**Hand-over after the visit: driverless heavy-load platform**

The customer builds large generators and transformers. The crane runways of its two halls don't meet, so finished machines of up to 200 t wait days for a hired trailer. It wants a flat, driverless carrier. A crane sets the load on the deck, or the carrier drives under a loaded stand and lifts it. Other plants have asked too, so plan for six a year.

- **Payload:** 200 t, on cradles at least 5 m apart. The deck may sag 15 mm at most.
- **Stands:** 4.3 m clear between the legs, underside 770 mm above the floor. Their feet must come at least 20 mm off the floor.
- **Parking bay:** 16.5 m long.
- **Movement:** lengthways, sideways and turning on the spot, fully laden. At least 0.35 m/s in closed lanes and 0.2 m/s where people walk beside it. 3 km laden between charges.
- **Floor:** level concrete with waves of up to 10 mm under the vehicle, good for 60 kN/m² averaged over its footprint.
- **Own mass:** the hall crane must lift it empty, and is rated 60 t.
- **Stakes:** the customer's own, 100 × 70 mm in section, along both sides at no more than 2.5 m. They only fence packing: 1 kN outward, 500 mm above their sockets.
- **Surroundings:** dusty halls, with rain blowing in at the doors.
- **Safety:** ISO 3691-4.

A breakdown must not trap a machine between the halls. The load has to come down without power, and the vehicle has to be towable. Damaged running gear should be changed within a shift, using the hall crane.

The first vehicle is due when the new hall opens, so there is no time for a long development. This is a premium product: reliability counts for more than price, but the customer will compare offers.

---

**What 200 t means at the floor**

I estimate the vehicle at 50 to 54 t and use the higher figure for loads. Together that is 254 t × 9.81 = 2,490 kN. A body of 14.4 × 3.6 m spreads it at 2,490 / 51.8 = 48 kN/m².

Rolling resistance at an assumed 2% is 50 kN. The harder case is turning a wheel unit on the spot, where the tyres scrub. For the frame I take cradles 5 m apart, and as the worst mistake a load set down wholly at mid-length.

**Thirty-two wheels in sixteen units**

Sixteen two-wheel units stand in two rows, 900 mm either side of the centreline. Each carries 156 kN and each wheel 78 kN, or 7.9 t. A press-on polyurethane tyre of 400 × 280 mm is rated 10 t.

Eight units would put 15.9 t on a wheel. At the same diameter the tyre would have to be about 445 mm wide. Its outer corner would then swing at 740 mm radius, not 583, and two wider wells would bring the vehicle to about 4.5 m. The stands allow 4.3 m.

**Steering with the drive wheels**

A steering motor on every slewing ring would add sixteen drives. The two wheels of a unit, running at different speeds, turn it without them, and their brakes hold it. The range of ±100° covers sideways travel and turning on the spot.

Each wheel has a 3 kW, 48 V servo motor, a 50:1 planetary reducer and spur gears of 22, 40 and 67 teeth: 152:1 in all.

- **Rated torque:** 9.55 N·m × 152 × 0.91 = 1.32 kN·m a wheel, or 212 kN of push from all 32 against the 50 kN needed.
- **Speed:** 3,000 / 152 = 19.7 rpm, which is 0.41 m/s.
- **Turning a unit:** 0.7 × 78 kN × 70 mm / 408 mm × 0.2 m = 1.9 kN·m a wheel. That lies between the rated torque and the peak of 3.05 kN·m, so slow turns heat the motors.

The idler earns its place. Without it the motor would sit 178 mm from the axle, inside the swing frame's end wall. With it the distance is 338 mm, and one motor lies ahead of the axle and the other behind.

**Keeping every wheel loaded**

Bolted rigidly, the wheels could not follow 10 mm waves under a frame that itself bends about 12 mm. So each unit stands on a hydraulic cylinder of 125 mm bore and 100 mm stroke. The four cylinders of a quarter share one gallery and therefore one pressure: 156 kN / 12,270 mm² = 12.7 MPa, with relief at 20 MPa. Four 75 mm guide rods in self-lubricating bushes take the side loads.

Across the unit a rocker swings ±3° on two spherical plain bearings. Over the 816 mm between the wheels that is 43 mm.

With a load set on its deck, the vehicle travels 30 mm up its stroke, with the deck at 755 mm; a lifted stand is carried higher. The deck ranges from 725 to 825 mm.

**The wheel's overhang**

The tyre's middle is 224 mm outside the frame's cheek, so 78 kN bends the joint with 17.5 kN·m. The 42CrMo4 stub axle has a 196 mm flange with twelve M20 screws. Its face is dished, so it bears on a ring. At an estimated least preload of 130 kN the joint opens at 12 × 130 kN × 33.7 mm = 53 kN·m.

The wheel gear is cut on the hub, which runs on two taper roller bearings. The rim comes off with four screws and leaves bearings and gears shut.

**A frame with room for sixteen wells**

Three box beams run lengthways, with cross members between the wells. The centre beam has flanges of 560 × 50 mm, the side beams of 270 × 30 mm, and the side walls serve as outer webs. Three arched notches a side interrupt the lower side flanges, and rolled liners carry these round.

The section that bends most is at the middle notch, with about 8.6 × 10⁹ mm⁴ if the battery bay's floor is left out. Cradles 5 m apart give 981 kN × (4.1 − 2.5) m = 1.57 MN·m and 68 MPa. A load wholly at mid-length gives 4.0 MN·m and about 174 MPa, both nominal, in S355.

Welding each unit's pad into the frame would warp the slewing ring's seat. The pad is therefore a cassette: its ribs are welded on, it is stress-relieved and milled, and four M24 screws hold it to two ledges.

**How six a year are made**

No frame plate is longer than 2.9 m. They are plasma-cut, and those of the beams are bevelled and butt-welded into full lengths. Walls, doors and covers are laser-cut. Trays, carriers and cheeks are cut from plate and milled, with their close seats ground. Axles, hubs and rims are turned, and gears hobbed and hardened.

Gear cases come to 192 a year, enough for a sand-casting pattern in A356; draft is 1.5°. Cylinders, slewing rings, gear motors, tyres, bearings, batteries and safety devices are bought, which shortens the way to the first vehicle.

**Power, cables and hoses**

Four lithium iron phosphate packs hold 4 × 51.2 V × 500 Ah = 102 kWh. Each feeds eight motors: 8 × 3,000 W / (51.2 V × 0.9) = 520 A, within the pack's 600 A.

Motor cables and hoses pass through the slewing ring in free loops, without a slip ring, and swivel fittings on the piston rod keep the hoses from twisting. The cylinders' hoses run inside the centre beam. A plug block on each pad parts the unit's electrical and grease lines from the frame's.

**Keeping dust and rain out**

The wheel wells are open below, so the ways from them to the electrics are shut.

- **Doors:** steel on steel would leak. A frame of sponge rubber, 8 mm wide and pressed from 5 to 3 mm, lies on laps of at least 9 mm.
- **Floor:** ten screwed covers lap the keel's hand holes by 20 mm. Rubber plugs close the tow eyes and the battery bay's drains. Roof and floor plates are alike at the ends, and both bay floors are drilled alike, so eight M12 and eight M10 threads stay unused below; they are filled with sealant.
- **Centre beam:** slit rubber combs close its sixteen hose ways, which would otherwise let in dust from the wells.
- **Sounders:** inside, they would need open slots in the floor. They stand on the end walls instead, above the scanners' sight.
- **Deck:** its 6 mm joints and its outer edge are filled with elastic sealant, the joints over a foam cord. Screw plugs close the eyebolt threads, four of which lie over the battery bay.

Hatches and screwed covers are bedded in sealant.

**People, breakdowns and service**

The corner scanners look out at almost 400 mm above the floor, over a person lying down. Near people the drives therefore hold 0.25 m/s, and contact bumpers stop the vehicle. I estimate 47 mm of stopping travel against 73 mm of bumper above its rail.

One hand valve lowers all four groups through a flow divider. A 24 V socket opens the brakes for towing, and each end has eyes for a tow bar, whose rubber plugs are pulled first.

**Order of assembly**

The centre beam is welded on its back and closed with its keel. Cross members, side beams and walls follow, then paint. Each unit is built on the bench under its pad and lowered into its well. Batteries, hydraulics, drives and cables come next, then the covers and plugs below. The deck fields come last, and their joints are filled. To change a unit, cut the joints open, lift the deck fields, unplug it, disconnect its hoses, take out four screws and hoist about 1.4 t.

**Check against the brief**

- **Payload 200 t:** frame, lift, axle joint and tyres bear it by the sums above, with cradles that span the deck's ribs or beams. Pads, deck, the arches' notch stress and the welds' fatigue must be worked out before release, and the whole tested with a proof load.
- **Sag 15 mm:** estimated at about 12 mm on cradles 5 m apart; to be tested. Shorter bases sag more.
- **Stands:** width met, at 3.87 m over the scanner guards. The deck rises 54 mm past the stand's underside; less 12 mm of sag and 10 mm of floor, 32 mm remain against 20, of which tyres and springs take a few. To be tested.
- **Parking bay:** met, 14.7 m over the navigation scanners' shelves.
- **Speeds:** met, 0.41 and 0.25 m/s.
- **All directions, laden:** the range is met. Motor heat in repeated turns on the spot is to be worked out from the motor's overload curve, then tested.
- **3 km:** 50 kN × 3 km = 150 MJ = 42 kWh at the wheels, perhaps 60 of the packs' 102 kWh. Met on paper; to be tested.
- **Floor:** average load met, 48 kN/m². Waves: on paper, 12 mm of bending and 10 mm of wave fit in the 30 mm below ride height, and with a stand lifted 20 mm clear, at most 12 mm of stroke are still left above. Both to be tested.
- **Own mass under 60 t:** about 54 t by estimate, to which slings add; the parts' masses are to be summed before the design is released, and the vehicle weighed.
- **Stakes:** met. The sockets are 108 × 74 mm inside, at 2.21 m. A stake presses the mouth with 1 kN × 620 / 120 mm = 5.2 kN, beside the socket's two 6 mm legs; even on 20 mm of their height that is 22 MPa.
- **Dust and rain:** bearings are sealed and sockets drained. Doors, deck, hose ways and the openings below are closed as described above, and the sounders stand outside. To be tested.
- **ISO 3691-4, lowering, towing and the one-shift change:** to be tested, but two points come first. The side bumpers leave 360 mm open at each notch, and full lift raises their lower edge from 80 to 150 mm, so a lying person may be missed: the gaps must be closed and the height checked against the standard's test bodies. Opened brakes also leave the units free to swivel under tow; a lock for them isn't in the model yet.
- **Price and due date:** not costed or scheduled; both need suppliers' prices and lead times, and the hall's opening date.

The main weak spot is standing laden on the lower stops. The oil then no longer shares the load, and an inner unit may carry 284 kN, or 142 kN a wheel. That is beyond the tyre's rolling rating, so travel is barred there; the tyre's maker must confirm its standing rating. The joint between cheek and swing wall also gapes at its lower edge, with 142 kN × 273 mm = 39 kN·m against 4 × 130 kN × 61 mm = 32 kN·m, and needs larger screws. The customer should confirm that the floor bears such a wheel.

design.py (build123d, millimetres) builds the pieces and their assembly, and ends with product, the parts list, where each made piece names the folder of its shop programs. Its other words: bodies: what moves as one, the first standing still; joins: how the copies of a body hold; joints: a tree, each at 0 in the pose drawn; stops: copies that meet at the end of a range; couples: gears, screws, belts and cables; rolls: how it runs on the floor; cables: drawn only; order: each copy with the way it comes from, and how far; show: about six seconds of the product at work; along: threaded on before the wire is fixed; carries: the load of its use; yearly: how many are made in a year; spec: the ratings, loads, sizes and flows of such a product; drives: what moves each axis; tools: tool points with their payload. Part 1 of 5:

FILE: design.py
"""Heavy-load flat AGV, 200 t: a welded box frame on sixteen two-wheel differential units, each on a hydraulic cylinder."""

import math
from collections import defaultdict
from functools import cache

from build123d import *


# ---- Body, in the vehicle's own frame: X along the deck, Y across
LENGTH, WIDTH, DECK_Z, BOTTOM_Z, CORNER_R = 14400, 3600, 750, 80, 130
WALL_T, DECK_T = 10, 12
TOP_Z = DECK_Z - DECK_T
DEPTH = TOP_Z - BOTTOM_Z
END_X, SIDE_Y = LENGTH / 2, WIDTH / 2
NOTCH_X, NOTCH_R, NOTCH_TOP = 5260, 180, 400
WALL_SEAM_X, END_SEAM_Y = 2400, 110  # Walls are butt-welded from lengths of the cutting table
POCKET_PITCH, POCKET_W, POCKET_OUT, POCKET_H, POCKET_T, POCKET_TOP = 2210, 120, 80, 120, 6, 738
POCKET_DRAIN_D = 12

# ---- Frame: three box beams, twenty cross members and sixteen screwed-in pads
WEB_T, FLANGE_T, CENTRE_T, CROSS_T, PAD_T, RIB_T = 20, 30, 50, 30, 40, 30
BEVEL, ROOT_FACE = 30, 4  # ISO 9692-1: double V, back-gouged and welded right through
SEAM_BEVEL = 12  # ISO 9692-1: single bevel of 45 degrees along the outer edges of the flanges, welded from outside
UNIT_Y, WELL_W, BAY, FIRST_CROSS_X, BAYS = 900, 1200, 1400, 1300, 4
CROSS_XS = [FIRST_CROSS_X + k * BAY for k in range(BAYS + 1)]
UNIT_XS = [x + BAY / 2 for x in CROSS_XS[:-1]]
FRAME_X, MID_WEB_X = CROSS_XS[-1] + CROSS_T / 2, FIRST_CROSS_X + CROSS_T / 2
CENTRE_W = 2 * (UNIT_Y - WELL_W / 2 - WEB_T)
BOX_Y = UNIT_Y + WELL_W / 2 + WEB_T
BOX_W = SIDE_Y - WALL_T - BOX_Y
RING_TOP, SEAT_DEPTH, PAD_HOLE_D, PAD_NOTCH, PAD_RIB_XS = 630, 4, 360, (166, 50), (-400, -135, 135, 400)
PAD_Z = RING_TOP - SEAT_DEPTH
PAD_TOP = PAD_Z + PAD_T
PAD_GAP, PAD_SCREW, PAD_SCREW_X, PAD_SCREW_Y, LANCE_HOLE_D, GREASE_HOLE_D = 12, 24, 300, 555, 60, 14
PAD = (900, WELL_W - 2 * PAD_GAP)
LEDGE, LEDGE_RELIEF = (860, 80, 50), (430, 45)
SHACKLE_D, SHACKLE_Y, SHACKLE_DROP = 55, 430, 85  # For a 25 t bow shackle
TOW_D, TOW_Y = 60, 250
BAY_RIB_PITCH, BAY_RIB_H, BAY_RIB_T, BAY_RIB_PLAY, RIB_SEAT, RIB_SEAT_DEPTH = 325, 150, 50, 2, (100, 150), 90
BAY_RIB_XS = [k * BAY_RIB_PITCH for k in range(-3, 4)]
WAY_W, WAY_H, WAY_Z, LOW_WAY_Z = 150, 54, 680, 490  # Cable and hose ways in the webs, which an M40 plug passes; their edge strips and ties are left off
HOSE_WAY_X, HOSE_WAY_Z, LINK_WAY_X, POLE_WAY_X = 190, 620, 430, 812
DRAIN_D, DRAIN_Y = 30, 520
RIB_Z, COMB_WAYS, COMB_GREASE_DROP, GROMMET_PRESS = (TOP_Z + PAD_TOP) / 2, (-48, -12, 12, 48), 16, 0.8  # A unit's four cables and its grease line are gripped in the side beam's web
MOTOR_CABLE_D, LEAD_D, GREASE_LINE_D = 20, 5, 6
M40_PLUG, M12_PLUG, BIG_GLAND, SMALL_GLAND = (46, 60), (16, 40), (46, 25), (30, 25)  # Diameter, and length with the plug in its socket
MANHOLE, HAND_HOLE, DIAPHRAGM_HOLE, DIAPHRAGM_HOLE_UP = (500, 220), (500, 200), (420, 340), 65
HAND_COVER, HAND_COVER_PITCH, HAND_COVER_TAP = (540, 240, 3), (480, 180), 15
KEEL_PIECES, BAY_FLOOR_T, PANEL_T = 5, 20, 10
POST_D, POST_L, POST_PLAY, POST_TAP = 80, 120, 0.4, 56

# ---- Deck
FIELD, DECK_GAP = 2400, 6
PANEL_SEAM_X = FIRST_CROSS_X  # Under its chequer plate, a field is butt-welded from two panels
PANEL_L = SIDE_Y - DECK_GAP / 2
FIELD_Y = SIDE_Y - PANEL_L / 2
DECK_SCREW, DECK_SCREW_IN, DECK_SCREW_Y, EYEBOLT, ACCESS_D = 12, 200, BOX_Y + BOX_W / 2 - FIELD_Y, 16, 36
CHEQUER_T, CHEQUER_IN, TEAR, TEAR_PITCH, TEAR_TAPER = 3, 3, (36, 10, 1.5), 35, 70  # DIN 59220: rolled tears, each square to its neighbours; their flanks are drawn flat
TREAD_Z = DECK_Z + CHEQUER_T + TEAR[2]
MAT_X, MAT_STRIPS, MAT_T, MAT_RIB, MAT_RIB_PITCH = 2400, 6, 3, 2, 50

# ---- Doors: widths, and places of the hinge lines
DOOR_Z, DOOR_H, DOOR_T, DOOR_LAP, DOOR_SWING = 405, 410, 5, 15, 120
DOOR_SEAL_W, DOOR_SEAL_T = 8, 3  # As pressed
DOOR_FACE = DOOR_SEAL_T + DOOR_T
DOOR_OPENING_R = 100  # The side walls are webs of the side beams, so the openings have wide round corners behind the doors
POWER_DOOR_W, DRIVE_DOOR_W, END_DOOR_W = 860, 745, 1040
POWER_DOOR_X, DRIVE_DOOR_XS, END_DOOR_Y = 1740, (3620, 4520), 1210
HINGE_L, HINGE_W, HINGE_Z, HINGE_R, HINGE_PITCH, HINGE_GAP = 80, 56, 15, 7, 260, 2
HINGE_SCREW, HINGE_SCREW_X, HINGE_SCREW_Y = 5, 19, 28
HANDLE_L, HANDLE_W, HANDLE_T, HANDLE_IN, HANDLE_UP, HANDLE_SCREW_YS = 150, 32, 10, 45, 50, (-35, -100)
LATCH_D, LATCH_TURN, CAM_L, CAM_T, CAM_SQUARE, CAM_PLAY = 22, 90, 46, 4, 8, 0.5

# ---- Fittings on the walls
BUTTON_X, BUTTON_PLATE, BUTTON_PLATE_T = 6660, (170, 415), 5
STOP_Z, STOP_HOLE_D, STOP_D = 530, 22.5, 60
LAMP_Z, LAMP = 350, (36, 200, 14)
HATCH_X, HATCH_Z, HATCH, HATCH_T, HATCH_LAP = 6430, 400, (215, BUTTON_PLATE[1]), 3, 25
READER_X, READER_Z, READER = 2480, 330, (110, 70, 40)
CHARGE_Y, CHARGE_Z, CHARGE, CHARGE_BAR, CHARGE_BAR_PITCH, CHARGE_STUD_PITCH = -770, 385, (420, 170, 20), (260, 40, 12), 76, 200
TERMINAL_D, TERMINAL_PLAY, TERMINAL_FLANGE, TERMINAL_SEAT, TERMINAL_PROUD = 16, 0.1, (24, 5), (25, 2), 0.2
TERMINAL_Z = TERMINAL_SEAT[1] - TERMINAL_PROUD
SOCKET_Y, SOCKET_Z, SOCKET = -1260, 345, (120, 66, 16)
SIGN_Y, SIGN_Z, SIGN, TAG_Y, TAG_Z, TAG, SIGN_T = -1455, 565, (390, 265), -1580, 305, (155, 110), 1
LIDAR_Y, LIDAR_Z, LIDAR_DROP, LIDAR_BACK, LIDAR_OUT, LIDAR_T, LIDAR_D, LIDAR_H = -130, 640, 20, (130, 200), 150, 10, 70, 70
LIDAR_R, GUSSET_T = 20, 5
BUMPER_OUT, BUMPER_H, BUMPER_SCREW, BUMPER_SCREW_Z, BUMPER_SCREW_IN = 85, 48, 8, 100, 300
BUMPER_LEADS, BUMPER_LEAD_Z, BUMPER_LEAD_D = (500, 6150, -300), 120, 10  # Along the side, the corner run and the end
GUARD_W, GUARD_OUT, GUARD_T, GUARD_FLOOR_Z, GUARD_ROOF_Z, SKIRT_H, SKIRT_T, SKIRT_NOTCH = 180, 150, 10, 255, 425, 120, 3, (100, 45)
SCANNER, SCANNER_X, SCANNER_SCREW_PITCH, AERIAL_X = (105, 105, 152), 85, 70, 20
SIGHT_D, SIGHT_X = 40, 65  # Shows the scanner's status light through the guard's roof
REMOTE, REMOTE_AT, REMOTE_TURN, LANYARD_D, LANYARD_END_Z = (230, 66, 44), (7075, -690), -5, 10, 520
CABLE_HOLE_D, COVER_SCREW, SMALL_SCREW, CHARGE_SCREW, AERIAL_THREAD = 20, 6, 5, 8, 12

# ---- Wheel unit: X is the way it rolls, Y its axle
WHEEL_D, WHEEL_W, RIM_D = 400, 280, 305
AXLE_Z = WHEEL_D / 2
SWIVEL, STROKE, RIDE, ROCK = 100, 100, 30, 3  # The vehicle stands RIDE up its stroke, so that the cylinders can share the load
LEAD_IN, PRESS, SEAT_FIT, PILOT_PLAY = 1, 0.08, 0.02, 0.05
RING_MODULE, RING_TEETH, RING_BORE, RING_RACE_D, RING_H, RING_STEP = 5, 118, 400, 490, 70, 10
RING_SCREW, RING_SCREWS, RING_OUTER_PCD, RING_INNER_PCD = 16, 12, 545, 440
RING_PILOT_D, RING_PLAY, TRAY_PILOT_H = RING_MODULE * (RING_TEETH - 3), 0.1, 5
TRAY_T, TRAY_D, TRAY_ARM_W, TRAY_ARM_L, TRAY_HOLE_D, TRAY_WAY_D, TRAY_WAY_X = 75, 490, 160, 440, 80, 64, 160
TRAY_Z = RING_TOP - RING_H - TRAY_T
TRAY_TOP = TRAY_Z + TRAY_T + TRAY_PILOT_H
TRAY_GROMMET_T, TRAY_CABLE_AT, TRAY_LEAD_AT, TRAY_WAY_CHAMFER = 12, (6, 0), (18, -17), 3
PLUG_BLOCK, PLUG_FOOT, PLUG_BLOCK_Y, PLUG_Z, PLUG_GREASE_Z, GREASE_COUPLING = (150, 20, 64), (40, 150), 410, 700, 720, (12, 25)
ENCODER_TEETH, ENCODER_D, ENCODER_FLANGE, ENCODER_SCREW, ENCODER_SCREW_Y, POST_R = 29, 58, (70, 110, 11), 6, 44, 345
ENCODER_X = RING_MODULE * (RING_TEETH + ENCODER_TEETH) / 2
POST_ANGLE = SWIVEL + math.degrees(math.asin((TRAY_ARM_W + POST_D) / 2 / POST_R))
ROD_D, ROD_NECK_D, ROD_SEAT, ROD_END_Z, ROD_X, ROD_Y, ROD_SCREW, ROD_PLAY = 75, 70, 62, 80, 112, 72, 20, 0.04
SPRING_D, SPRING_BORE, SPRING_H, SPRING_T, THRUST_WASHER_T = 140, 72, 27, 8, 3  # DIN 2093 A 140, two discs back to back between hardened washers: 28.4 free
YOKE_T, YOKE, YOKE_WAIST_X, YOKE_WAIST_W = 40, (2 * ROD_X + SPRING_D, 2 * ROD_Y + SPRING_D), 176, 50
YOKE_Z = TRAY_Z - SPRING_H - YOKE_T
BORE_D, BARREL_D, PISTON_ROD_D, PISTON_H, CAP_T, GLAND_T, BARREL_Z = 125, 150, 90, 50, 25, 50, 110
BARREL_FLANGE_D, BARREL_FLANGE_T, BARREL_PCD, BARREL_SCREW, ROD_THREAD_D, ROD_THREAD_L = 204, 22, 180, 10, 60, 54
BARREL_FLATS, BARREL_PILOT = 160, (158, 10)
PORT_X, PORT_THREAD, HOSE_SWIVEL = 15, (14, 1.5, 12), (22, 60)  # ISO 9974-1: M14 x 1.5
CARRIER, CARRIER_R, CARRIER_HOLE_D, TRUNNION_D, TRUNNION_L, COLLAR_D, COLLAR_L = (330, 250, 100), 20, 154, 70, 60, 90, 5
GUIDE_BUSH_D, GUIDE_BUSH_L, GUIDE_BUSH_FLANGE, GUIDE_PLAY, END_PLAY = 85, 90, (94, 12), 0.1, 0.2
PIVOT_D, PIVOT_INNER_W, PIVOT_OUTER_W, PIVOT_SHOULDER_D = 105, 49, 40, 95  # ISO 12240-1: GE 70
SWING_W, SWING_H, SWING_T, SWING_SCREW, SWING_SCREW_Y = 270, 220, 50, 20, 80
SWING_X = CARRIER[0] / 2 + COLLAR_L + END_PLAY + (PIVOT_INNER_W - PIVOT_OUTER_W) / 2
TENON_H, TENON_L, TENON_PLAY, MORTISE_L, MORTISE_DEPTH, CUTTER_D = 60, 4.5, 0.1, 76, 5, 20
STOP_PAD, STOP_RELIEF = (170, 40, 30), (90, 16)

# ---- Drive train of one wheel: Z runs outward from the cheek's outer face
CHEEK_T, CHEEK_H, CHEEK_BACK, CHEEK_FRONT, CHEEK_NOSE, CHEEK_NOSE_H, CHEEK_R = 49, 300, 225, 260, 450, 250, 25
MODULE, PINION_TEETH, IDLER_TEETH, GEAR_TEETH, BACKLASH, REDUCER_RATIO = 4, 22, 40, 67, 0.3, 50
GEAR_Z, GEAR_W, GEAR_BORE, GEAR_BORE_Z = 4, 44, 200, 63
IDLER_X = MODULE * (GEAR_TEETH + IDLER_TEETH) / 2
PINION_X = IDLER_X + MODULE * (IDLER_TEETH + PINION_TEETH) / 2
AXLE_SPIGOT_D, AXLE_SPIGOT_L, AXLE_COLLAR_DS, AXLE_L, AXLE_CHAMFER, AXLE_RELIEF, AXLE_RELIEF_D, NUT_PITCH = 48, 40, (120, 110), 336, 1.5, 4, 87, 2
AXLE_FLANGE, AXLE_PCD, AXLE_SCREW, AXLE_SCREWS, AXLE_TAP = (196, 40), 160, 20, 12, 40
AXLE_DISH, AXLE_FILLET = (120, 1), 4  # Diameter and depth of the flange's hollow face; radius at the collar's root
BEARING_BORE, BEARING_D, BEARING_W, BEARING_ZS = 90, 140, 32, (96, 278)  # ISO 355: 32018
HUB_Z, HUB_NECK_D, HUB_BORE, HUB_RECESS = 84, 220, 130, 25
HUB_SEAT_D, HUB_NOSE_D, HUB_RELIEF, SEAL_RAMP_ZS = 216, 164, (219, 4), (71, 77)
RIM_WEB_ZS, RIM_BORE, RIM_RECESS_D, RIM_PCD, RIM_SCREW, RIM_SCREWS = (200, 242), 166, 240, 192, 14, 4
TYRE_STOP_D, TYRE_STOP_T = 318, 6
IDLER_BEARING, IDLER_SHOULDER_D, PIN_DEPTH, PIN_COLLAR, PIN_SHOULDER_Z, PIN_NOSE, PULLER_THREAD = (40, 68, 38), 62, 40, (48, 10), 55, (30, 14), 10  # NNF 5008
PINION_BEARING, PINION_SHOULDER = (55, 90, 18), (62, 6)  # DIN 625: 6011
SPLINES, SHAFT_D, SPLINE_D, SPLINE_W = 8, 36, 40, 7  # ISO 14: 8 x 36 x 40
REDUCER_SQUARE, REDUCER_L, REDUCER_SPIGOT, REDUCER_PCD, REDUCER_SCREW = 142, 190, (130, 15), 165, 10
MOTOR_SQUARE, MOTOR_L, MOTOR_PCD, MOTOR_FLANGE_T = 130, 280, 145, 12
CASE_R, CASE_NOSE_R, CASE_T, CASE_H, CASE_DRAFT, SEAL_D, SEAL_W, NIPPLE_THREAD = 150, 102, 8, 62, 1.5, 250, 15, 6
CASE_EARS, CASE_EAR_D, CASE_EAR_T, CASE_SCREW = [(x, s * y) for x, y in ((-100, 133), (330, 121)) for s in (-1, 1)], 30, 10, 10
VENT_SPOT, VENT_HEAD, VENT_BORE = (262, -80), (7, 9), 2  # High in the case, and clear of the tyre; across the flats, and height
CASE_DOWELS, DOWEL, DOWEL_DEPTH, DOWEL_SLOT_L = [(-158, -52), (420, 88)], (10, 40), 16, 12

# ---- Equipment: (width, height, depth from its mounting face)
BATTERY, BATTERY_X = (700, 1000, 440), 870
POWER_UNIT, CONVERTER, BAY_KIT_Y = (700, 560, 480), (500, 400, 220), 1120
VALVE_BLOCK, VALVE_X, VALVE_Y, ACCUMULATOR = (200, 220, 160), HOSE_WAY_X, 540, (140, 280)
DRIVE, DRIVE_PITCH, POWER_BOX = (260, 260, 110), 330, (380, 260, 160)
CONTROLLER, COMPUTER, DEVICE_Z = (360, 200, 120), (300, 200, 90), 375
LOWERING_VALVE, HAND_PUMP, RESCUE_SOCKET, RESCUE_AT = (100, 160, 80), (100, 70, 60), (100, 120, 70), (-320, -90)  # One of these behind each power door
GREASE_BLOCK, GREASE_AT, SOUNDER, SOUNDER_AT = (130, 40, 30), (290, 130), (90, 90, 70), (1450, 540)  # The sounder is on the end wall, above the scanners' sight
RECEIVER, RECEIVER_X, RECEIVER_END = (70, 160, 80), 428, 1  # Behind the near end's door
FOOT, FOOT_T = 20, 4
RELAY, RELAY_LUG, RELAY_SCREW, RELAY_PLUG = (45, 90, 115), 14, 4, (20, 12)
POWER_PANEL, DRIVE_PANEL, END_PANEL = (780, 380), (660, 380), (940, 380)

CLEAR = {4: 4.5, 5: 5.5, 6: 6.6, 8: 9, 10: 11, 12: 13.5, 14: 15.5, 16: 17.5, 20: 22, 24: 26}  # ISO 273, medium
COUNTERBORE = {8: (15, 9), 10: (18, 11), 14: (24, 15), 20: (33, 21)}  # DIN 974: diameter, depth
SUNK_HEAD = 2.24  # ISO 10642: head over thread
UP = (Align.CENTER, Align.CENTER, Align.MIN)
DOWN = (Align.CENTER, Align.CENTER, Align.MAX)
QUARTERS = [(1, -1), (1, 1), (-1, 1), (-1, -1)]


# ======== Patterns


def circle_of(d, count, start=0):
    return [(d / 2 * math.cos(a), d / 2 * math.sin(a)) for a in (math.radians(start + 360 * k / count) for k in range(count))]


def corners(w, h, x=0, y=0):
    return [(x + sx * w / 2, y + sy * h / 2) for sx, sy in QUARTERS]


def feet(size, x=0, y=0):
    """The four screw holes in the feet of a bought box."""
    return corners(size[0] - 2 * FOOT, size[1] + FOOT, x, y)


FIELD_XS = [(k + 0.5) * FIELD - END_X for k in range(LENGTH // FIELD)]
DECK_HOLE_XS = [x + s * (FIELD / 2 - DECK_SCREW_IN) for x in FIELD_XS for s in (-1, 1)]
DECK_SCREW_YS = (FIELD_Y - DECK_SCREW_Y, FIELD_Y + DECK_SCREW_Y)
ROD_SPOTS = corners(2 * ROD_X, 2 * ROD_Y)
RING_OUTER_SPOTS, RING_INNER_SPOTS = (circle_of(d, RING_SCREWS, 180 / RING_SCREWS) for d in (RING_OUTER_PCD, RING_INNER_PCD))
RING_GREASE_SPOT = (0, RING_OUTER_PCD / 2)
PAD_EYE_SPOTS = corners(500, 880)  # Threads for eyebolts; the pad is clamped through their pilot holes while its seats are milled
LEDGE_SPOTS = [(s * PAD_SCREW_X, PAD_SCREW_Y) for s in (-1, 1)]
PAD_SPOTS = [(x, s * y) for s in (-1, 1) for x, y in LEDGE_SPOTS]
POST_SPOTS = [spot for s in (1, -1) for spot in circle_of(2 * POST_R, 1, s * POST_ANGLE)]
ENCODER_SPOTS = [(ENCODER_X, s * ENCODER_SCREW_Y) for s in (-1, 1)]
BARREL_SPOTS, MOTOR_SPOTS = circle_of(BARREL_PCD, 4), circle_of(MOTOR_PCD, 4, 45)
REDUCER_SPOTS, AXLE_SPOTS = circle_of(REDUCER_PCD, 4, 45), circle_of(AXLE_PCD, AXLE_SCREWS)
RIM_SPOTS, PLUG_BLOCK_SPOTS = circle_of(RIM_PCD, RIM_SCREWS), [(0, s * (PLUG_FOOT[1] / 2 - 10)) for s in (-1, 1)]
RESCUE_SPOTS, GREASE_SPOTS = ([(s * (size[0] / 2 - 10), 0) for s in (-1, 1)] for size in (LOWERING_VALVE, GREASE_BLOCK))
SWING_SPOTS = corners(2 * SWING_X + SWING_T, 2 * SWING_SCREW_Y)
MORTISE_SPOTS = [(s * (SWING_X + SWING_T / 2), 0) for s in (-1, 1)]
RELAY_SPOTS = [(s * (RELAY[0] + RELAY_LUG) / 2, 0) for s in (-1, 1)]
HINGE_SPOTS = [(HINGE_SCREW_X, s * HINGE_PITCH / 2 + t * HINGE_SCREW_Y) for s in (-1, 1) for t in (-1, 1)]
HATCH_SPOTS, BUTTON_PLATE_SPOTS = ([(s * (w - HATCH_LAP) / 2, row * (h - HATCH_LAP) / 2) for s in (-1, 1) for row in (-1, 0, 1)] for w, h in (HATCH, BUTTON_PLATE))
STOP_SPOT, LAMP_SPOT = (0, STOP_Z - HATCH_Z), (0, LAMP_Z - HATCH_Z)
LAMP_SPOTS = [(0, s * (LAMP[1] / 2 - 12)) for s in (-1, 1)]
READER_SPOTS = [(s * (READER[0] / 2 - 12), 0) for s in (-1, 1)]
SOCKET_SPOTS = [(s * (SOCKET[0] / 2 - 10), 0) for s in (-1, 1)]
CHARGE_SPOTS = corners(CHARGE[0] - 50, CHARGE[1] - 50)
CHARGE_STUDS = corners(CHARGE_STUD_PITCH, CHARGE_BAR_PITCH)
SCANNER_SPOTS = corners(SCANNER_SCREW_PITCH, SCANNER_SCREW_PITCH, SCANNER_X)
SKIRT_SCREW_YS = (-GUARD_W / 3, GUARD_W / 3)
LIDAR_X = LIDAR_OUT - LIDAR_D / 2 - 25
LIDAR_SPOTS = [(LIDAR_X, s * LIDAR_D / 3) for s in (-1, 1)]
POWER_BOX_X, RELAY_X, DEVICE_DROP = -40, 290, DEVICE_Z - DOOR_Z
CONTROLLER_X, COMPUTER_X = -END_PANEL[0] / 4, END_PANEL[0] / 4
SIDE_BUMPER_L, CORNER_BUMPER_X = NOTCH_X - 2 * NOTCH_R, NOTCH_X + NOTCH_R
SIDE_BUMPER_XS = [s * (SIDE_BUMPER_L / 2 - BUMPER_SCREW_IN) for s in (-1, -1 / 3, 1 / 3, 1)]
CORNER_BUMPER_XS = [CORNER_BUMPER_X + BUMPER_SCREW_IN, END_X - BUMPER_SCREW_IN]
END_BUMPER_YS = [s * (SIDE_Y - BUMPER_SCREW_IN) for s in (-1, -1 / 3, 1 / 3, 1)]


def deck_holes(x0, x1, y):
    """Tapped holes for the deck in a flange that runs from x0 to x1; they are spotted through the panels on the welded frame."""
    return [(x - x0, y) for x in DECK_HOLE_XS if x0 < x < x1]


def shifted(spots, x, y):
    return [(u + x, v + y) for u, v in spots]


def side_holes(x0, x1):
    """Tapped holes of the side wall between x0 and x1, by thread."""
    holes = {
        HINGE_SCREW: [s for x in (POWER_DOOR_X, *DRIVE_DOOR_XS) for s in shifted(HINGE_SPOTS, x, DOOR_Z)],
        COVER_SCREW: shifted(HATCH_SPOTS, HATCH_X, HATCH_Z) + shifted(BUTTON_PLATE_SPOTS, BUTTON_X, HATCH_Z) + shifted(READER_SPOTS, READER_X, READER_Z),
        BUMPER_SCREW: [(x, BUMPER_SCREW_Z) for x in [NOTCH_X / 2 + x for x in SIDE_BUMPER_XS] + CORNER_BUMPER_XS],
    }
    return {d: inside for d, spots in holes.items() if (inside := [s for s in spots if x0 < s[0] < x1])}


def end_holes(y0, y1):
    """Tapped holes of the end wall between y0 and y1, by thread."""
    holes = {
        HINGE_SCREW: shifted(HINGE_SPOTS, END_DOOR_Y, DOOR_Z),
        COVER_SCREW: shifted(SOCKET_SPOTS, SOCKET_Y, SOCKET_Z) + feet(SOUNDER, *SOUNDER_AT),
        BUMPER_SCREW: [(y, BUMPER_SCREW_Z) for y in END_BUMPER_YS] + shifted(CHARGE_SPOTS, CHARGE_Y, CHARGE_Z),
    }
    return {d: inside for d, spots in holes.items() if (inside := [s for s in spots if y0 < s[0] < y1])}


def door_holes(width):
    """Tapped holes for the hinges, and clearance holes for the handle."""
    return HINGE_SPOTS, [(width - HANDLE_IN, HANDLE_UP + y) for y in HANDLE_SCREW_YS]


BAY_FLOOR_HOLES = {
    12: [s for x in (-BATTERY_X, BATTERY_X) for s in feet(BATTERY, x)],
    10: [s for x in (-VALVE_X, VALVE_X) for s in feet(VALVE_BLOCK, x, VALVE_Y - UNIT_Y)] + feet(POWER_UNIT, 0, BAY_KIT_Y - UNIT_Y) + feet(CONVERTER, 0, BAY_KIT_Y - UNIT_Y),
}
POWER_PANEL_HOLES = {6: feet(POWER_BOX, POWER_BOX_X, DEVICE_DROP) + shifted(RESCUE_SPOTS, *RESCUE_AT) + shifted(GREASE_SPOTS, *GREASE_AT), RELAY_SCREW: shifted(RELAY_SPOTS, RELAY_X, DEVICE_DROP)}
DRIVE_PANEL_HOLES = {6: [s for x in (-DRIVE_PITCH / 2, DRIVE_PITCH / 2) for s in feet(DRIVE, x, DEVICE_DROP)]}
END_PANEL_HOLES = {6: feet(CONTROLLER, CONTROLLER_X) + feet(COMPUTER, COMPUTER_X) + feet(RECEIVER, RECEIVER_X)}


# ======== Shared features


def cut_circles(spots, d):
    with Locations(*spots):
        Circle(d / 2, mode=Mode.SUBTRACT)


def cut_tapped(holes):
    for d, spots in holes.items():
        cut_circles(spots, d)


def cut_window(x, y, size, r=15):
    with Locations((x, y)):
        RectangleRounded(*size, r, mode=Mode.SUBTRACT)


def cut_door_opening(hinge, width):
    cut_window(hinge - width / 2, DOOR_Z, (width - 2 * DOOR_LAP + 8, DOOR_H - 2 * DOOR_LAP), DOOR_OPENING_R)


def cut_notch(x):
    with Locations((x, BOTTOM_Z)):
        SlotOverall(2 * (NOTCH_TOP - BOTTOM_Z), 2 * NOTCH_R, rotation=90, mode=Mode.SUBTRACT)


def span(x0, x1, y0, y1, mode=Mode.ADD):
    """A rectangle between two pairs of edges."""
    with Locations(((x0 + x1) / 2, (y0 + y1) / 2)):
        Rectangle(x1 - x0, y1 - y0, mode=mode)


def round_step(d, z0, z1, spots=((0, 0),), mode=Mode.ADD):
    """A cylinder along Z from z0 to z1, at each spot."""
    with Locations(*[(x, y, min(z0, z1)) for x, y in spots]):
        Cylinder(d / 2, abs(z1 - z0), align=UP, mode=mode)


def bore(d, z0, z1, spots=((0, 0),)):
    round_step(d, z0, z1, spots, Mode.SUBTRACT)


def block(w, h, z0, z1, spots=((0, 0),), mode=Mode.ADD):
    with Locations(*[(x, y, min(z0, z1)) for x, y in spots]):
        Box(w, h, abs(z1 - z0), align=UP, mode=mode)


def countersink(d, z, spots):
    """The 90 degree seat of an ISO 10642 head in a face at z."""
    r = SUNK_HEAD * d / 2
    with Locations(*[(x, y, z) for x, y in spots]):
        Cone(d / 2, r, r - d / 2, align=DOWN, mode=Mode.SUBTRACT)


def rims(part, d, *zs):
    """The round edges of that diameter at those heights."""
    return [e for e in part.edges().filter_by(GeomType.CIRCLE) if abs(2 * e.radius - d) < 0.01 and any(abs(e.arc_center.Z - z) < 0.01 for z in zs)]


def butt_ends(plate, t):
    """Bevels both faces of a plate at its two ends along X, for the butt welds."""
    depth, ends = (t - ROOT_FACE) / 2, plate.part.bounding_box()
    run = depth * math.tan(math.radians(BEVEL))
    with BuildSketch(Plane.XZ, mode=Mode.PRIVATE) as wedges:
        for x, inward in ((ends.min.X, 1), (ends.max.X, -1)):
            for s in (1, -1):
                Polygon(*[(x, s * ROOT_FACE / 2), (x + inward * run, s * t / 2), (x, s * t / 2)][:: s * inward], align=None)
    extrude(wedges.sketch, amount=WIDTH, both=True, mode=Mode.SUBTRACT)


def seam_edges(width, t, face):
    """Bevels the two long edges of a flange on its upper (1) or lower (-1) face, for the welds to the webs."""
    z = face * t / 2
    with BuildSketch(Plane.YZ, mode=Mode.PRIVATE) as wedges:
        for s in (1, -1):
            Polygon(*[(s * width / 2, z), (s * (width / 2 - SEAM_BEVEL), z), (s * width / 2, z - face * SEAM_BEVEL)][:: s * face], align=None)
    extrude(wedges.sketch, amount=LENGTH, both=True, mode=Mode.SUBTRACT)


def splined(play, z):
    """The outline of the straight-sided spline at height z, with that play off it."""
    with BuildSketch(Plane.XY.offset(z), mode=Mode.PRIVATE) as outline:
        with PolarLocations(0, SPLINES // 2, angular_range=180):
            Rectangle(SPLINE_D - 10 * play, SPLINE_W - play)
        Circle((SHAFT_D - play) / 2)
    return outline.sketch


def half_section(points):
    """A closed outline of (radius, z), to revolve about Z."""
    with BuildSketch(Plane.XZ) as sketch:
        with BuildLine():
            Polyline(*points, close=True)
        make_face()
    return sketch.sketch


def toothed(module, teeth, z, backlash=BACKLASH):
    """The outline of a 20 degree involute spur gear at height z, with a tooth on +X."""
    pitch_r, pressure = module * teeth / 2, math.radians(20)
    base_r, tip_r, root_r = pitch_r * math.cos(pressure), pitch_r + module, pitch_r - 1.25 * module
    involute = lambda a: math.tan(a) - a
    half = lambda r: (math.pi * module - backlash) / (4 * pitch_r) + involute(pressure) - involute(math.acos(min(base_r / r, 1)))
    low_r = max(base_r, root_r)
    foot = 0.3 * module * (low_r - root_r > 0.55 * module)  # The fillet that a hob leaves under the base circle
    at = lambda r, side, more=0: Vector(r, 0).rotate(Axis.Z, side * math.degrees(half(r) + more / r))
    tooth = [Edge.make_three_point_arc(at(tip_r, -1), (tip_r, 0), at(tip_r, 1)), Edge.make_line(at(root_r, 1, foot), at(root_r, -1, foot).rotate(Axis.Z, 360 / teeth))]
    for side in (-1, 1):
        tooth += [Edge.make_three_point_arc(at(a, side), at((a + b) / 2, side), at(b, side)) for a, b in ((low_r, pitch_r), (pitch_r, tip_r))]
        if root_r < low_r:
            tooth.append(Edge.make_line(at(root_r + 1.8 * foot, side), at(low_r, side)))
        if foot:
            tooth.append(Edge.make_tangent_arc(at(root_r + 1.8 * foot, side), -at(root_r, side), at(root_r, side, foot)))
    face = Face(Wire([edge.rotate(Axis.Z, 360 * k / teeth) for k in range(teeth) for edge in tooth]))
    return (face if face.normal_at().Z > 0 else -face).translate((0, 0, z))


# ======== Frame: flat plates lie in XY, about their middle plane


@cache
def make_mid_web():
    with BuildPart() as web:
        with BuildSketch():
            span(-MID_WEB_X, MID_WEB_X, BOTTOM_Z, TOP_Z)
            with Locations(*[(s * x, z) for s in (-1, 1) for x, z in ((HOSE_WAY_X, HOSE_WAY_Z), (POLE_WAY_X, WAY_Z))], *[(s * LINK_WAY_X, LOW_WAY_Z) for s in (-1, 0, 1)]):
                SlotOverall(WAY_W, WAY_H, mode=Mode.SUBTRACT)
        extrude(amount=WEB_T / 2, both=True)
        butt_ends(web, WEB_T)
    return web.part


@cache
def make_web():
    with BuildPart() as web:
        with BuildSketch():
            span(0, 2 * BAY, BOTTOM_Z, TOP_Z)
            with Locations(*[(x - MID_WEB_X, WAY_Z) for x in UNIT_XS[:2]]):
                SlotOverall(WAY_W, WAY_H, mode=Mode.SUBTRACT)
        extrude(amount=WEB_T / 2, both=True)
        butt_ends(web, WEB_T)
    return web.part


def flange(x0, x1, width, t, ys):
    """A length of a beam's top flange, tapped for the deck."""
    with BuildPart() as plate:
        with BuildSketch():
            span(0, x1 - x0, -width / 2, width / 2)
            cut_circles([s for y in ys for s in deck_holes(x0, x1, y)], DECK_SCREW)
        extrude(amount=t / 2, both=True)
        butt_ends(plate, t)
        seam_edges(width, t, 1)
    return plate.part


CENTRE_HOLE_YS, SIDE_HOLE_YS = (-DECK_SCREW_YS[0], DECK_SCREW_YS[0]), (DECK_SCREW_YS[1] - BOX_Y - BOX_W / 2,)


@cache
def make_centre_flange():
    return flange(0, FIELD, CENTRE_W, CENTRE_T, CENTRE_HOLE_YS)


@cache
def make_centre_end_flange():
    return flange(2 * FIELD, FRAME_X, CENTRE_W, CENTRE_T, CENTRE_HOLE_YS)


@cache
def make_side_flange():
    return flange(0, FIELD, BOX_W, FLANGE_T, SIDE_HOLE_YS)


@cache
def make_side_end_flange():
    return flange(2 * FIELD, FRAME_X, BOX_W, FLANGE_T, SIDE_HOLE_YS)


HAND_COVER_SPOTS = corners(*HAND_COVER_PITCH)


@cache
def make_hand_hole_cover():
    """Bedded in sealant; its screws stand off the hole's long sides, where the keel is stressed most."""
    with BuildPart() as cover:
        with BuildSketch():
            RectangleRounded(*HAND_COVER[:2], 15)
            cut_circles(HAND_COVER_SPOTS, CLEAR[COVER_SCREW])
        extrude(amount=HAND_COVER[2])
    return cover.part


@cache
def make_keel_plate():
    """Bottom flange of the centre beam, with hand holes for the hoses."""
    with BuildPart() as plate:
        with BuildSketch():
            Rectangle(2 * FRAME_X / KEEL_PIECES, CENTRE_W)
            with GridLocations(BAY, 1, 2, 1):
                SlotOverall(*HAND_HOLE, mode=Mode.SUBTRACT)
        extrude(amount=CENTRE_T / 2, both=True)
        bore(COVER_SCREW, -CENTRE_T / 2, HAND_COVER_TAP - CENTRE_T / 2, [spot for s in (-1, 1) for spot in shifted(HAND_COVER_SPOTS, s * BAY / 2, 0)])
        butt_ends(plate, CENTRE_T)
        seam_edges(CENTRE_W, CENTRE_T, -1)
    return plate.part


SIDE_FLOOR_L, SIDE_END_FLOOR_L = NOTCH_X / 2 - NOTCH_R - WALL_T, FRAME_X - NOTCH_X - NOTCH_R - WALL_T


@cache
def make_side_floor():
    with BuildPart() as plate:
        Box(SIDE_FLOOR_L, BOX_W, FLANGE_T)
        butt_ends(plate, FLANGE_T)
        seam_edges(BOX_W, FLANGE_T, -1)
    return plate.part


@cache
def make_side_end_floor():
    with BuildPart() as plate:
        Box(SIDE_END_FLOOR_L, BOX_W, FLANGE_T)
        butt_ends(plate, FLANGE_T)
        seam_edges(BOX_W, FLANGE_T, -1)
    return plate.part


END_PLATE_HOLES = [(x + FRAME_X, y) for y in DECK_SCREW_YS for x, _ in deck_holes(FRAME_X, END_X, 0)]


@cache
def make_end_plate():
    """Half of the roof or floor of an end compartment. In the floor, its eye takes a tow bar's pin from below."""
    middle = (FRAME_X + END_X - WALL_T) / 2
    with BuildPart() as plate:
        with BuildSketch() as outline:
            span(FRAME_X, END_X - WALL_T, 0, SIDE_Y - WALL_T)
            fillet(outline.vertices().sort_by(Axis((0, 0, 0), (1, 1, 0)))[-1], CORNER_R - WALL_T)
            cut_circles(END_PLATE_HOLES, DECK_SCREW)
            cut_circles([(middle, TOW_Y)], TOW_D)
        extrude(amount=FLANGE_T / 2, both=True)
    return plate.part


SHACKLE_SPOTS = [(s * SHACKLE_Y, DEPTH / 2 - SHACKLE_DROP) for s in (-1, 1)]


@cache
def make_cross_member():
    with BuildPart() as plate:
        with BuildSketch():
            Rectangle(WELL_W, DEPTH)
        extrude(amount=CROSS_T / 2, both=True)
    return plate.part


@cache
def make_well_divider():
    """A cross member between two wheel wells, with a manhole, and two eyes by which the empty vehicle is slung."""
    with BuildPart() as plate:
        with BuildSketch():
            Rectangle(WELL_W, DEPTH)
            SlotOverall(*MANHOLE, mode=Mode.SUBTRACT)
            cut_circles(SHACKLE_SPOTS, SHACKLE_D)
        extrude(amount=CROSS_T / 2, both=True)
    return plate.part


@cache
def make_diaphragm():
    with BuildPart() as plate:
        with BuildSketch():
            Rectangle(CENTRE_W, DEPTH - 2 * CENTRE_T)
            cut_window(0, DIAPHRAGM_HOLE_UP, DIAPHRAGM_HOLE, 60)
        extrude(amount=WEB_T / 2, both=True)
    return plate.part


@cache
def make_unit_pad():
    """Lifts out of the frame with its wheel unit. The seats of ring and posts are milled once its ribs are on; a grease lance reaches the gear cases through two holes."""
    nipple = Vector(PINION_X, SWING_W / 2 + CHEEK_T + CASE_BOSSES[2][2] + NIPPLE_HEAD_Z)
    with BuildPart() as pad:
        with BuildSketch():
            Rectangle(*PAD)
            Circle(PAD_HOLE_D / 2, mode=Mode.SUBTRACT)
            for s in (-1, 1):
                cut_window(0, s * WELL_W / 2, (PAD_NOTCH[0], 2 * PAD_NOTCH[1]), 20)
            cut_circles([nipple, -nipple], LANCE_HOLE_D)
            cut_circles(RING_OUTER_SPOTS, CLEAR[RING_SCREW])
            cut_circles([RING_GREASE_SPOT], GREASE_HOLE_D)
            cut_circles(PAD_SPOTS + POST_SPOTS, CLEAR[PAD_SCREW])
            cut_circles(shifted(PLUG_BLOCK_SPOTS, 0, PLUG_BLOCK_Y), COVER_SCREW)
            cut_circles(PAD_EYE_SPOTS, EYEBOLT)
        extrude(amount=PAD_T / 2, both=True)
        bore(RING_PILOT_D + RING_PLAY, -PAD_T / 2, SEAT_DEPTH - PAD_T / 2)
        bore(POST_D + POST_PLAY, -PAD_T / 2, SEAT_DEPTH - PAD_T / 2, POST_SPOTS)
        chamfer(rims(pad, RING_PILOT_D + RING_PLAY, -PAD_T / 2), LEAD_IN)
    return pad.part


@cache
def make_pad_ledge():
    """Welded to a web while it is screwed to a master pad, which sets a well's two ledges in one plane; a wheel passes its relief."""
    edge = WELL_W / 2 - LEDGE[1]
    with BuildPart() as ledge:
        with BuildSketch():
            span(-LEDGE[0] / 2, LEDGE[0] / 2, edge, WELL_W / 2)
            cut_window(0, edge, (LEDGE_RELIEF[0], 2 * LEDGE_RELIEF[1]))
            cut_circles(LEDGE_SPOTS, PAD_SCREW)
        extrude(amount=-LEDGE[2])
    return ledge.part


@cache
def make_bay_rib():
    """Carries the deck over the power bay, and lifts out of its seats for a pack to pass."""
    with BuildPart() as rib:
        Box(WELL_W - 2 * BAY_RIB_PLAY, BAY_RIB_H, BAY_RIB_T)
    return rib.part


@cache
def make_rib_seat():
    """A fork on the web; the rib lies on y = 0."""
    half = (BAY_RIB_T + BAY_RIB_PLAY) / 2
    with BuildPart() as seat:
        with BuildSketch():
            span(-RIB_SEAT[0] / 2, RIB_SEAT[0] / 2, RIB_SEAT_DEPTH - RIB_SEAT[1], RIB_SEAT_DEPTH)
            span(-half, half, 0, RIB_SEAT_DEPTH, Mode.SUBTRACT)
        extrude(amount=RIB_T / 2, both=True)
    return seat.part


@cache
def make_pad_rib():
    """Stands on the pad from ledge to ledge and carries the deck; cables and hoses run between the middle two."""
    with BuildPart() as rib:
        Box(PAD[1], TOP_Z - PAD_TOP, RIB_T)
    return rib.part


@cache
def make_stop_post():
    """Screwed up into its seat in the pad, which takes the shear."""
    with BuildPart() as post:
        round_step(POST_D, 0, POST_L)
        chamfer(rims(post, POST_D, 0, POST_L), LEAD_IN)
        bore(PAD_SCREW, POST_L - POST_TAP, POST_L)
    return post.part


@cache
def make_bay_floor():
    with BuildPart() as floor:
        with BuildSketch():
            Rectangle(2 * FIRST_CROSS_X - CROSS_T, WELL_W)
            cut_tapped(BAY_FLOOR_HOLES)
            cut_circles(corners(2 * LINK_WAY_X, 2 * DRAIN_Y), DRAIN_D)
        extrude(amount=BAY_FLOOR_T / 2, both=True)
    return floor.part


def mounting_panel(size, holes):
    """A tapped plate, welded to the frame, which takes the equipment's heat."""
    with BuildPart() as panel:
        with BuildSketch():
            RectangleRounded(*size, 15)
            cut_tapped(holes)
        extrude(amount=PANEL_T / 2, both=True)
    return panel.part


@cache
def make_power_panel():
    return mounting_panel(POWER_PANEL, POWER_PANEL_HOLES)


@cache
def make_drive_panel():
    return mounting_panel(DRIVE_PANEL, DRIVE_PANEL_HOLES)


@cache
def make_end_panel():
    return mounting_panel(END_PANEL, END_PANEL_HOLES)


# ======== Walls: X or Y of the vehicle along the plate, its height across

SIDE_SPANS = [(0, WALL_SEAM_X), (WALL_SEAM_X, NOTCH_X), (NOTCH_X, END_X - CORNER_R)]
END_SPANS = [(CORNER_R - SIDE_Y, END_SEAM_Y), (END_SEAM_Y, SIDE_Y - CORNER_R)]


@cache
def make_middle_wall():
    with BuildPart() as wall:
        with BuildSketch():
            span(*SIDE_SPANS[0], BOTTOM_Z, TOP_Z)
            cut_notch(0)
            cut_door_opening(POWER_DOOR_X, POWER_DOOR_W)
            cut_circles([(BUMPER_LEADS[0], BUMPER_LEAD_Z)], BUMPER_LEAD_D)
            cut_tapped(side_holes(*SIDE_SPANS[0]))
        extrude(amount=WALL_T / 2, both=True)
    return wall.part

@cache
def make_door_wall():
    with BuildPart() as wall:
        with BuildSketch():
            span(*SIDE_SPANS[1], BOTTOM_Z, TOP_Z)
            cut_notch(NOTCH_X)
            for x in DRIVE_DOOR_XS:
                cut_door_opening(x, DRIVE_DOOR_W)
            cut_circles([(READER_X, READER_Z)], CABLE_HOLE_D)
            cut_tapped(side_holes(*SIDE_SPANS[1]))
        extrude(amount=WALL_T / 2, both=True)
    return wall.part


@cache
def make_button_wall():
    with BuildPart() as wall:
        with BuildSketch():
            span(*SIDE_SPANS[2], BOTTOM_Z, TOP_Z)
            cut_notch(NOTCH_X)
            for x, cover in ((HATCH_X, HATCH), (BUTTON_X, BUTTON_PLATE)):
                cut_window(x, HATCH_Z, [s - 2 * HATCH_LAP for s in cover])
            cut_circles([(BUMPER_LEADS[1], BUMPER_LEAD_Z)], BUMPER_LEAD_D)
            cut_tapped(side_holes(*SIDE_SPANS[2]))
        extrude(amount=WALL_T / 2, both=True)
    return wall.part


@cache
def make_charging_wall():
    with BuildPart() as wall:
        with BuildSketch():
            span(*END_SPANS[0], BOTTOM_Z, TOP_Z)
            cut_window(CHARGE_Y, CHARGE_Z, (CHARGE_BAR[0], CHARGE_BAR[1] + CHARGE_BAR_PITCH))
            cut_window(SOCKET_Y, SOCKET_Z, (SOCKET[0] - 50, SOCKET[1] - 20), 5)
            cut_circles([(LIDAR_Y, LIDAR_Z + LIDAR_T + CABLE_HOLE_D)], CABLE_HOLE_D)
            cut_circles([(BUMPER_LEADS[2], BUMPER_LEAD_Z)], BUMPER_LEAD_D)
            cut_tapped(end_holes(*END_SPANS[0]))
        extrude(amount=WALL_T / 2, both=True)
    return wall.part


@cache
def make_end_door_wall():
    with BuildPart() as wall:
        with BuildSketch():
            span(*END_SPANS[1], BOTTOM_Z, TOP_Z)
            cut_door_opening(END_DOOR_Y, END_DOOR_W)
            cut_circles([SOUNDER_AT], CABLE_HOLE_D)
            cut_tapped(end_holes(*END_SPANS[1]))
        extrude(amount=WALL_T / 2, both=True)
    return wall.part


CORNER_HOLE_ZS = (GUARD_FLOOR_Z + 50, GUARD_ROOF_Z - 25)


@cache
def make_corner():
    """A rolled quarter round about Z, with the scanner's and the aerial's cable holes."""
    with BuildPart() as corner:
        with BuildSketch(Plane.XY.offset(BOTTOM_Z)):
            Circle(CORNER_R)
            Circle(CORNER_R - WALL_T, mode=Mode.SUBTRACT)
            span(0, CORNER_R, 0, CORNER_R, Mode.INTERSECT)
        extrude(amount=DEPTH)
        with BuildSketch(Plane((0, 0, 0), x_dir=(-1, 1, 0), z_dir=(1, 1, 0))):
            with Locations(*[(0, z) for z in CORNER_HOLE_ZS]):
                Circle(CABLE_HOLE_D / 2)
        extrude(amount=CORNER_R + 1, mode=Mode.SUBTRACT)
    return corner.part


@cache
def make_notch_liner():
    """The arch that carries the side beam's bottom flange round a notch."""
    with BuildPart() as liner:
        with BuildSketch():
            SlotOverall(2 * (NOTCH_TOP - BOTTOM_Z + WALL_T), 2 * (NOTCH_R + WALL_T), rotation=90)
            SlotOverall(2 * (NOTCH_TOP - BOTTOM_Z), 2 * NOTCH_R, rotation=90, mode=Mode.SUBTRACT)
            span(-NOTCH_TOP, NOTCH_TOP, 0, NOTCH_TOP, Mode.INTERSECT)
        extrude(amount=BOX_W / 2, both=True)
    return liner.part


def channel(width, out, t):
    """The outline of a U of sheet, bent at a radius of its thickness; its legs end on y = 0."""
    with BuildSketch() as outline:
        RectangleRounded(width, 2 * out, 2 * t)
        RectangleRounded(width - 2 * t, 2 * (out - t), t, mode=Mode.SUBTRACT)
        span(-width, width, 0, out, Mode.INTERSECT)
    return outline.sketch


@cache
def make_stake_pocket():
    with BuildPart() as pocket:
        extrude(channel(POCKET_W, POCKET_OUT, POCKET_T), amount=POCKET_H)
    return pocket.part


@cache
def make_pocket_floor():
    """The stake stands on it"""
    with BuildPart() as floor:
        with BuildSketch() as outline:
            span(-POCKET_W / 2, POCKET_W / 2, 0, POCKET_OUT)
            fillet(outline.vertices().group_by(Axis.Y)[-1], 2 * POCKET_T)
            cut_circles([(0, POCKET_OUT / 2)], POCKET_DRAIN_D)
        extrude(amount=-POCKET_T)
    return floor.part


# ======== Deck, doors and covers

DECK_SPOTS, EYEBOLT_SPOTS = [(DECK_SCREW_IN, s * DECK_SCREW_Y) for s in (-1, 1)], [(DECK_SCREW_IN, 0)]
ACCESS_SPOTS = [(s * (FIELD / 2 - x), y) for s in (-1, 1) for x, y in DECK_SPOTS + EYEBOLT_SPOTS]


def deck_panel(width, corner_side=0):
    """Bears the load under the chequer plate, and has a thread for an eyebolt; X runs from the field's edge to its seam."""
    with BuildPart() as panel:
        with BuildSketch() as outline:
            span(DECK_GAP / 2, width, -PANEL_L / 2, PANEL_L / 2)
            if corner_side:
                fillet(outline.vertices().sort_by(Axis((0, 0, 0), (1, corner_side, 0)))[0], CORNER_R)
            cut_circles(DECK_SPOTS, CLEAR[DECK_SCREW])
            cut_circles(EYEBOLT_SPOTS, EYEBOLT)
        extrude(amount=DECK_T)
        countersink(DECK_SCREW, DECK_T, DECK_SPOTS)
    return panel.part


@cache
def make_wide_deck_panel():
    return deck_panel(PANEL_SEAM_X)


@cache
def make_narrow_deck_panel():
    return deck_panel(FIELD - PANEL_SEAM_X)


@cache
def make_right_corner_panel():
    return deck_panel(FIELD - PANEL_SEAM_X, 1)


@cache
def make_left_corner_panel():
    return deck_panel(FIELD - PANEL_SEAM_X, -1)


CHEQUER = (FIELD - DECK_GAP - 2 * CHEQUER_IN, PANEL_L - 2 * CHEQUER_IN)


def chequer_plate(corner_side=0):
    """One sheet to a field, set in for its stitch welds. The steel mill rolls the tears, and the stockholder cuts it to size, with holes over the screws and eyebolt threads."""
    length, width, height = TEAR
    with BuildPart() as tear:
        with BuildSketch(Plane.XY.offset(CHEQUER_T)):
            Polygon((length / 2, 0), (0, width / 2), (-length / 2, 0), (0, -width / 2), align=None)
        extrude(amount=height, taper=TEAR_TAPER)
    with BuildPart() as sheet:
        with BuildSketch() as outline:
            Rectangle(*CHEQUER)
            if corner_side:
                fillet(outline.vertices().sort_by(Axis((0, 0, 0), (corner_side, 1, 0)))[-1], CORNER_R - CHEQUER_IN)
            cut_circles(ACCESS_SPOTS, ACCESS_D)
        extrude(amount=CHEQUER_T)
    foot, *flanks = tear.faces().sort_by(Axis.Z)
    *skin, top = sheet.faces().sort_by(Axis.Z)
    xs, ys = ([(k - (size // TEAR_PITCH - 1) / 2) * TEAR_PITCH for k in range(int(size // TEAR_PITCH))] for size in CHEQUER)
    borders = [-FIELD, *(x + TEAR_PITCH / 2 for x in xs[:-1]), FIELD]
    for i, x in enumerate(xs):
        with BuildSketch(Plane.XY.offset(CHEQUER_T)) as band:
            span(borders[i], borders[i + 1], -PANEL_L, PANEL_L)
        row = (band.sketch & top).face()
        places = [Pos(x, y) * Rot(0, 0, 45 * (-1) ** (i + k)) for k, y in enumerate(ys) if all(math.dist((x, y), spot) > (ACCESS_D + length) / 2 for spot in ACCESS_SPOTS)]
        places = [at for at in places if all(row.is_inside(at * tip) for tip in foot.vertices())]
        skin += [Face(row.outer_wire(), row.inner_wires() + [at * foot.outer_wire() for at in places]), *(at * flank for at in places for flank in flanks)]
    return Solid(Shell(skin))


@cache
def make_chequer_plate():
    return chequer_plate()


@cache
def make_right_chequer_plate():
    return chequer_plate(1)


@cache
def make_left_chequer_plate():
    return chequer_plate(-1)


MAT_W, MAT_L = (FIELD - DECK_GAP) / MAT_STRIPS, PANEL_L - 2 * WALL_T


def mat_section():
    """Broad-ribbed rubber matting, across its ribs."""
    with BuildSketch() as section:
        span(-MAT_W / 2, MAT_W / 2, 0, MAT_T)
        with Locations((0, MAT_T + MAT_RIB / 2)):
            with GridLocations(MAT_RIB_PITCH, 1, round(MAT_W / MAT_RIB_PITCH), 1):
                Rectangle(MAT_RIB_PITCH / 2, MAT_RIB)
    return section.sketch


@cache
def make_mat_strip():
    with BuildPart() as strip:
        extrude(mat_section(), amount=MAT_L)
    return strip.part


def door(width):
    """X runs from the hinge line to the latch."""
    tapped, clear = door_holes(width)
    with BuildPart() as leaf:
        with BuildSketch() as outline:
            span(HINGE_GAP, width, -DOOR_H / 2, DOOR_H / 2)
            fillet(outline.vertices(), 8)
            cut_circles(tapped, HINGE_SCREW)
            cut_circles(clear, CLEAR[SMALL_SCREW])
            cut_circles([(width - HANDLE_IN, HANDLE_UP)], STOP_HOLE_D)
        extrude(amount=DOOR_T / 2, both=True)
    return leaf.part


@cache
def make_power_door():
    return door(POWER_DOOR_W)


@cache
def make_drive_door():
    return door(DRIVE_DOOR_W)


@cache
def make_end_door():
    return door(END_DOOR_W)


def door_seal(width):
    """A frame of sponge rubber on the door's inside, drawn as pressed; it lies on the wall all round the opening."""
    with BuildPart() as seal:
        with BuildSketch() as outline:
            span(HINGE_GAP, width, -DOOR_H / 2, DOOR_H / 2)
            fillet(outline.vertices(), 8)
            span(HINGE_GAP + DOOR_SEAL_W, width - DOOR_SEAL_W, DOOR_SEAL_W - DOOR_H / 2, DOOR_H / 2 - DOOR_SEAL_W, Mode.SUBTRACT)
        extrude(amount=DOOR_SEAL_T)
    return seal.part


@cache
def make_power_door_seal():
    return door_seal(POWER_DOOR_W)


@cache
def make_drive_door_seal():
    return door_seal(DRIVE_DOOR_W)


@cache
def make_end_door_seal():
    return door_seal(END_DOOR_W)


@cache
def make_hatch():
    """Gives a hand its way to the cables of the last wheel unit."""
    with BuildPart() as hatch:
        with BuildSketch():
            RectangleRounded(*HATCH, 8)
            cut_circles(HATCH_SPOTS, CLEAR[COVER_SCREW])
        extrude(amount=HATCH_T)
    return hatch.part


@cache
def make_button_plate():
    """Carries the stop button and the lamp, which are fitted to it on the bench."""
    with BuildPart() as plate:
        with BuildSketch():
            RectangleRounded(*BUTTON_PLATE, 8)
            cut_circles(BUTTON_PLATE_SPOTS, CLEAR[COVER_SCREW])
            cut_circles([STOP_SPOT], STOP_HOLE_D)
            cut_circles([LAMP_SPOT], CABLE_HOLE_D)
            cut_circles(shifted(LAMP_SPOTS, *LAMP_SPOT), COVER_SCREW)
        extrude(amount=BUTTON_PLATE_T)
    return plate.part


@cache
def make_instruction_plate():
    with BuildPart() as plate:
        with BuildSketch():
            RectangleRounded(*SIGN, 4)
        extrude(amount=SIGN_T)
    return plate.part


@cache
def make_rating_plate():
    with BuildPart() as plate:
        with BuildSketch():
            RectangleRounded(*TAG, 4)
        extrude(amount=SIGN_T)
    return plate.part


# ======== Scanner guards: X points out along the corner's diagonal, from the corner's face

GUARD_BACK, SKIRT_TAP, SKIRT_SCREW_Z = 28, 14, 12


def guard_outline():
    with BuildSketch() as outline:
        span(-CORNER_R / 2, GUARD_OUT, -GUARD_W / 2, GUARD_W / 2)
        fillet(outline.vertices().group_by(Axis.X)[-1], SKIRT_T)
        cut_circles([(-CORNER_R, 0)], 2 * CORNER_R)
        span(-CORNER_R, -GUARD_BACK, -GUARD_W, GUARD_W, Mode.SUBTRACT)
    return outline.sketch


@cache
def make_guard_floor():
    with BuildPart() as floor:
        extrude(guard_outline(), amount=GUARD_T)
        bore(CLEAR[SMALL_SCREW], 0, GUARD_T, SCANNER_SPOTS)
        with BuildSketch(Plane.YZ.offset(GUARD_OUT)):
            with Locations(*[(y, GUARD_T / 2) for y in SKIRT_SCREW_YS]):
                Circle(SMALL_SCREW / 2)
        extrude(amount=-SKIRT_TAP, mode=Mode.SUBTRACT)
    return floor.part


@cache
def make_guard_roof():
    with BuildPart() as roof:
        extrude(guard_outline(), amount=GUARD_T)
        bore(AERIAL_THREAD, 0, GUARD_T, [(AERIAL_X, 0)])
        bore(SIGHT_D, 0, GUARD_T, [(SIGHT_X, 0)])
    return roof.part


SKIRT_Z = GUARD_FLOOR_Z + GUARD_T / 2 - SKIRT_SCREW_Z


@cache
def make_guard_side():
    """A U this deep would strike the brake's ram, so the guard's skirt is three plates"""
    with BuildPart() as side:
        with BuildSketch():
            span(-GUARD_BACK, GUARD_OUT, 0, SKIRT_H)
        extrude(amount=SKIRT_T / 2, both=True)
    return side.part


@cache
def make_guard_front():
    """Its notch shows the scanner's display."""
    with BuildPart() as front:
        with BuildSketch():
            span(-GUARD_W / 2 - SKIRT_T, GUARD_W / 2 + SKIRT_T, 0, SKIRT_H)
            cut_window(0, SKIRT_H, (SKIRT_NOTCH[0], 2 * SKIRT_NOTCH[1]), 4)
            cut_circles([(y, SKIRT_SCREW_Z) for y in SKIRT_SCREW_YS], CLEAR[SMALL_SCREW])
        extrude(amount=SKIRT_T)
    return front.part


@cache
def make_lidar_back():
    with BuildPart() as back:
        with BuildSketch():
            RectangleRounded(*LIDAR_BACK, 8)
            cut_circles([(0, LIDAR_T + CABLE_HOLE_D + LIDAR_DROP)], CABLE_HOLE_D)
        extrude(amount=LIDAR_T)
    return back.part


@cache
def make_lidar_shelf():
    with BuildPart() as shelf:
        with BuildSketch() as outline:
            span(LIDAR_T, LIDAR_OUT, -LIDAR_BACK[0] / 2 + LIDAR_T, LIDAR_BACK[0] / 2 - LIDAR_T)
            fillet(outline.vertices().group_by(Axis.X)[-1], LIDAR_R)
            cut_circles(LIDAR_SPOTS, CLEAR[SMALL_SCREW])
        extrude(amount=LIDAR_T)
    return shelf.part
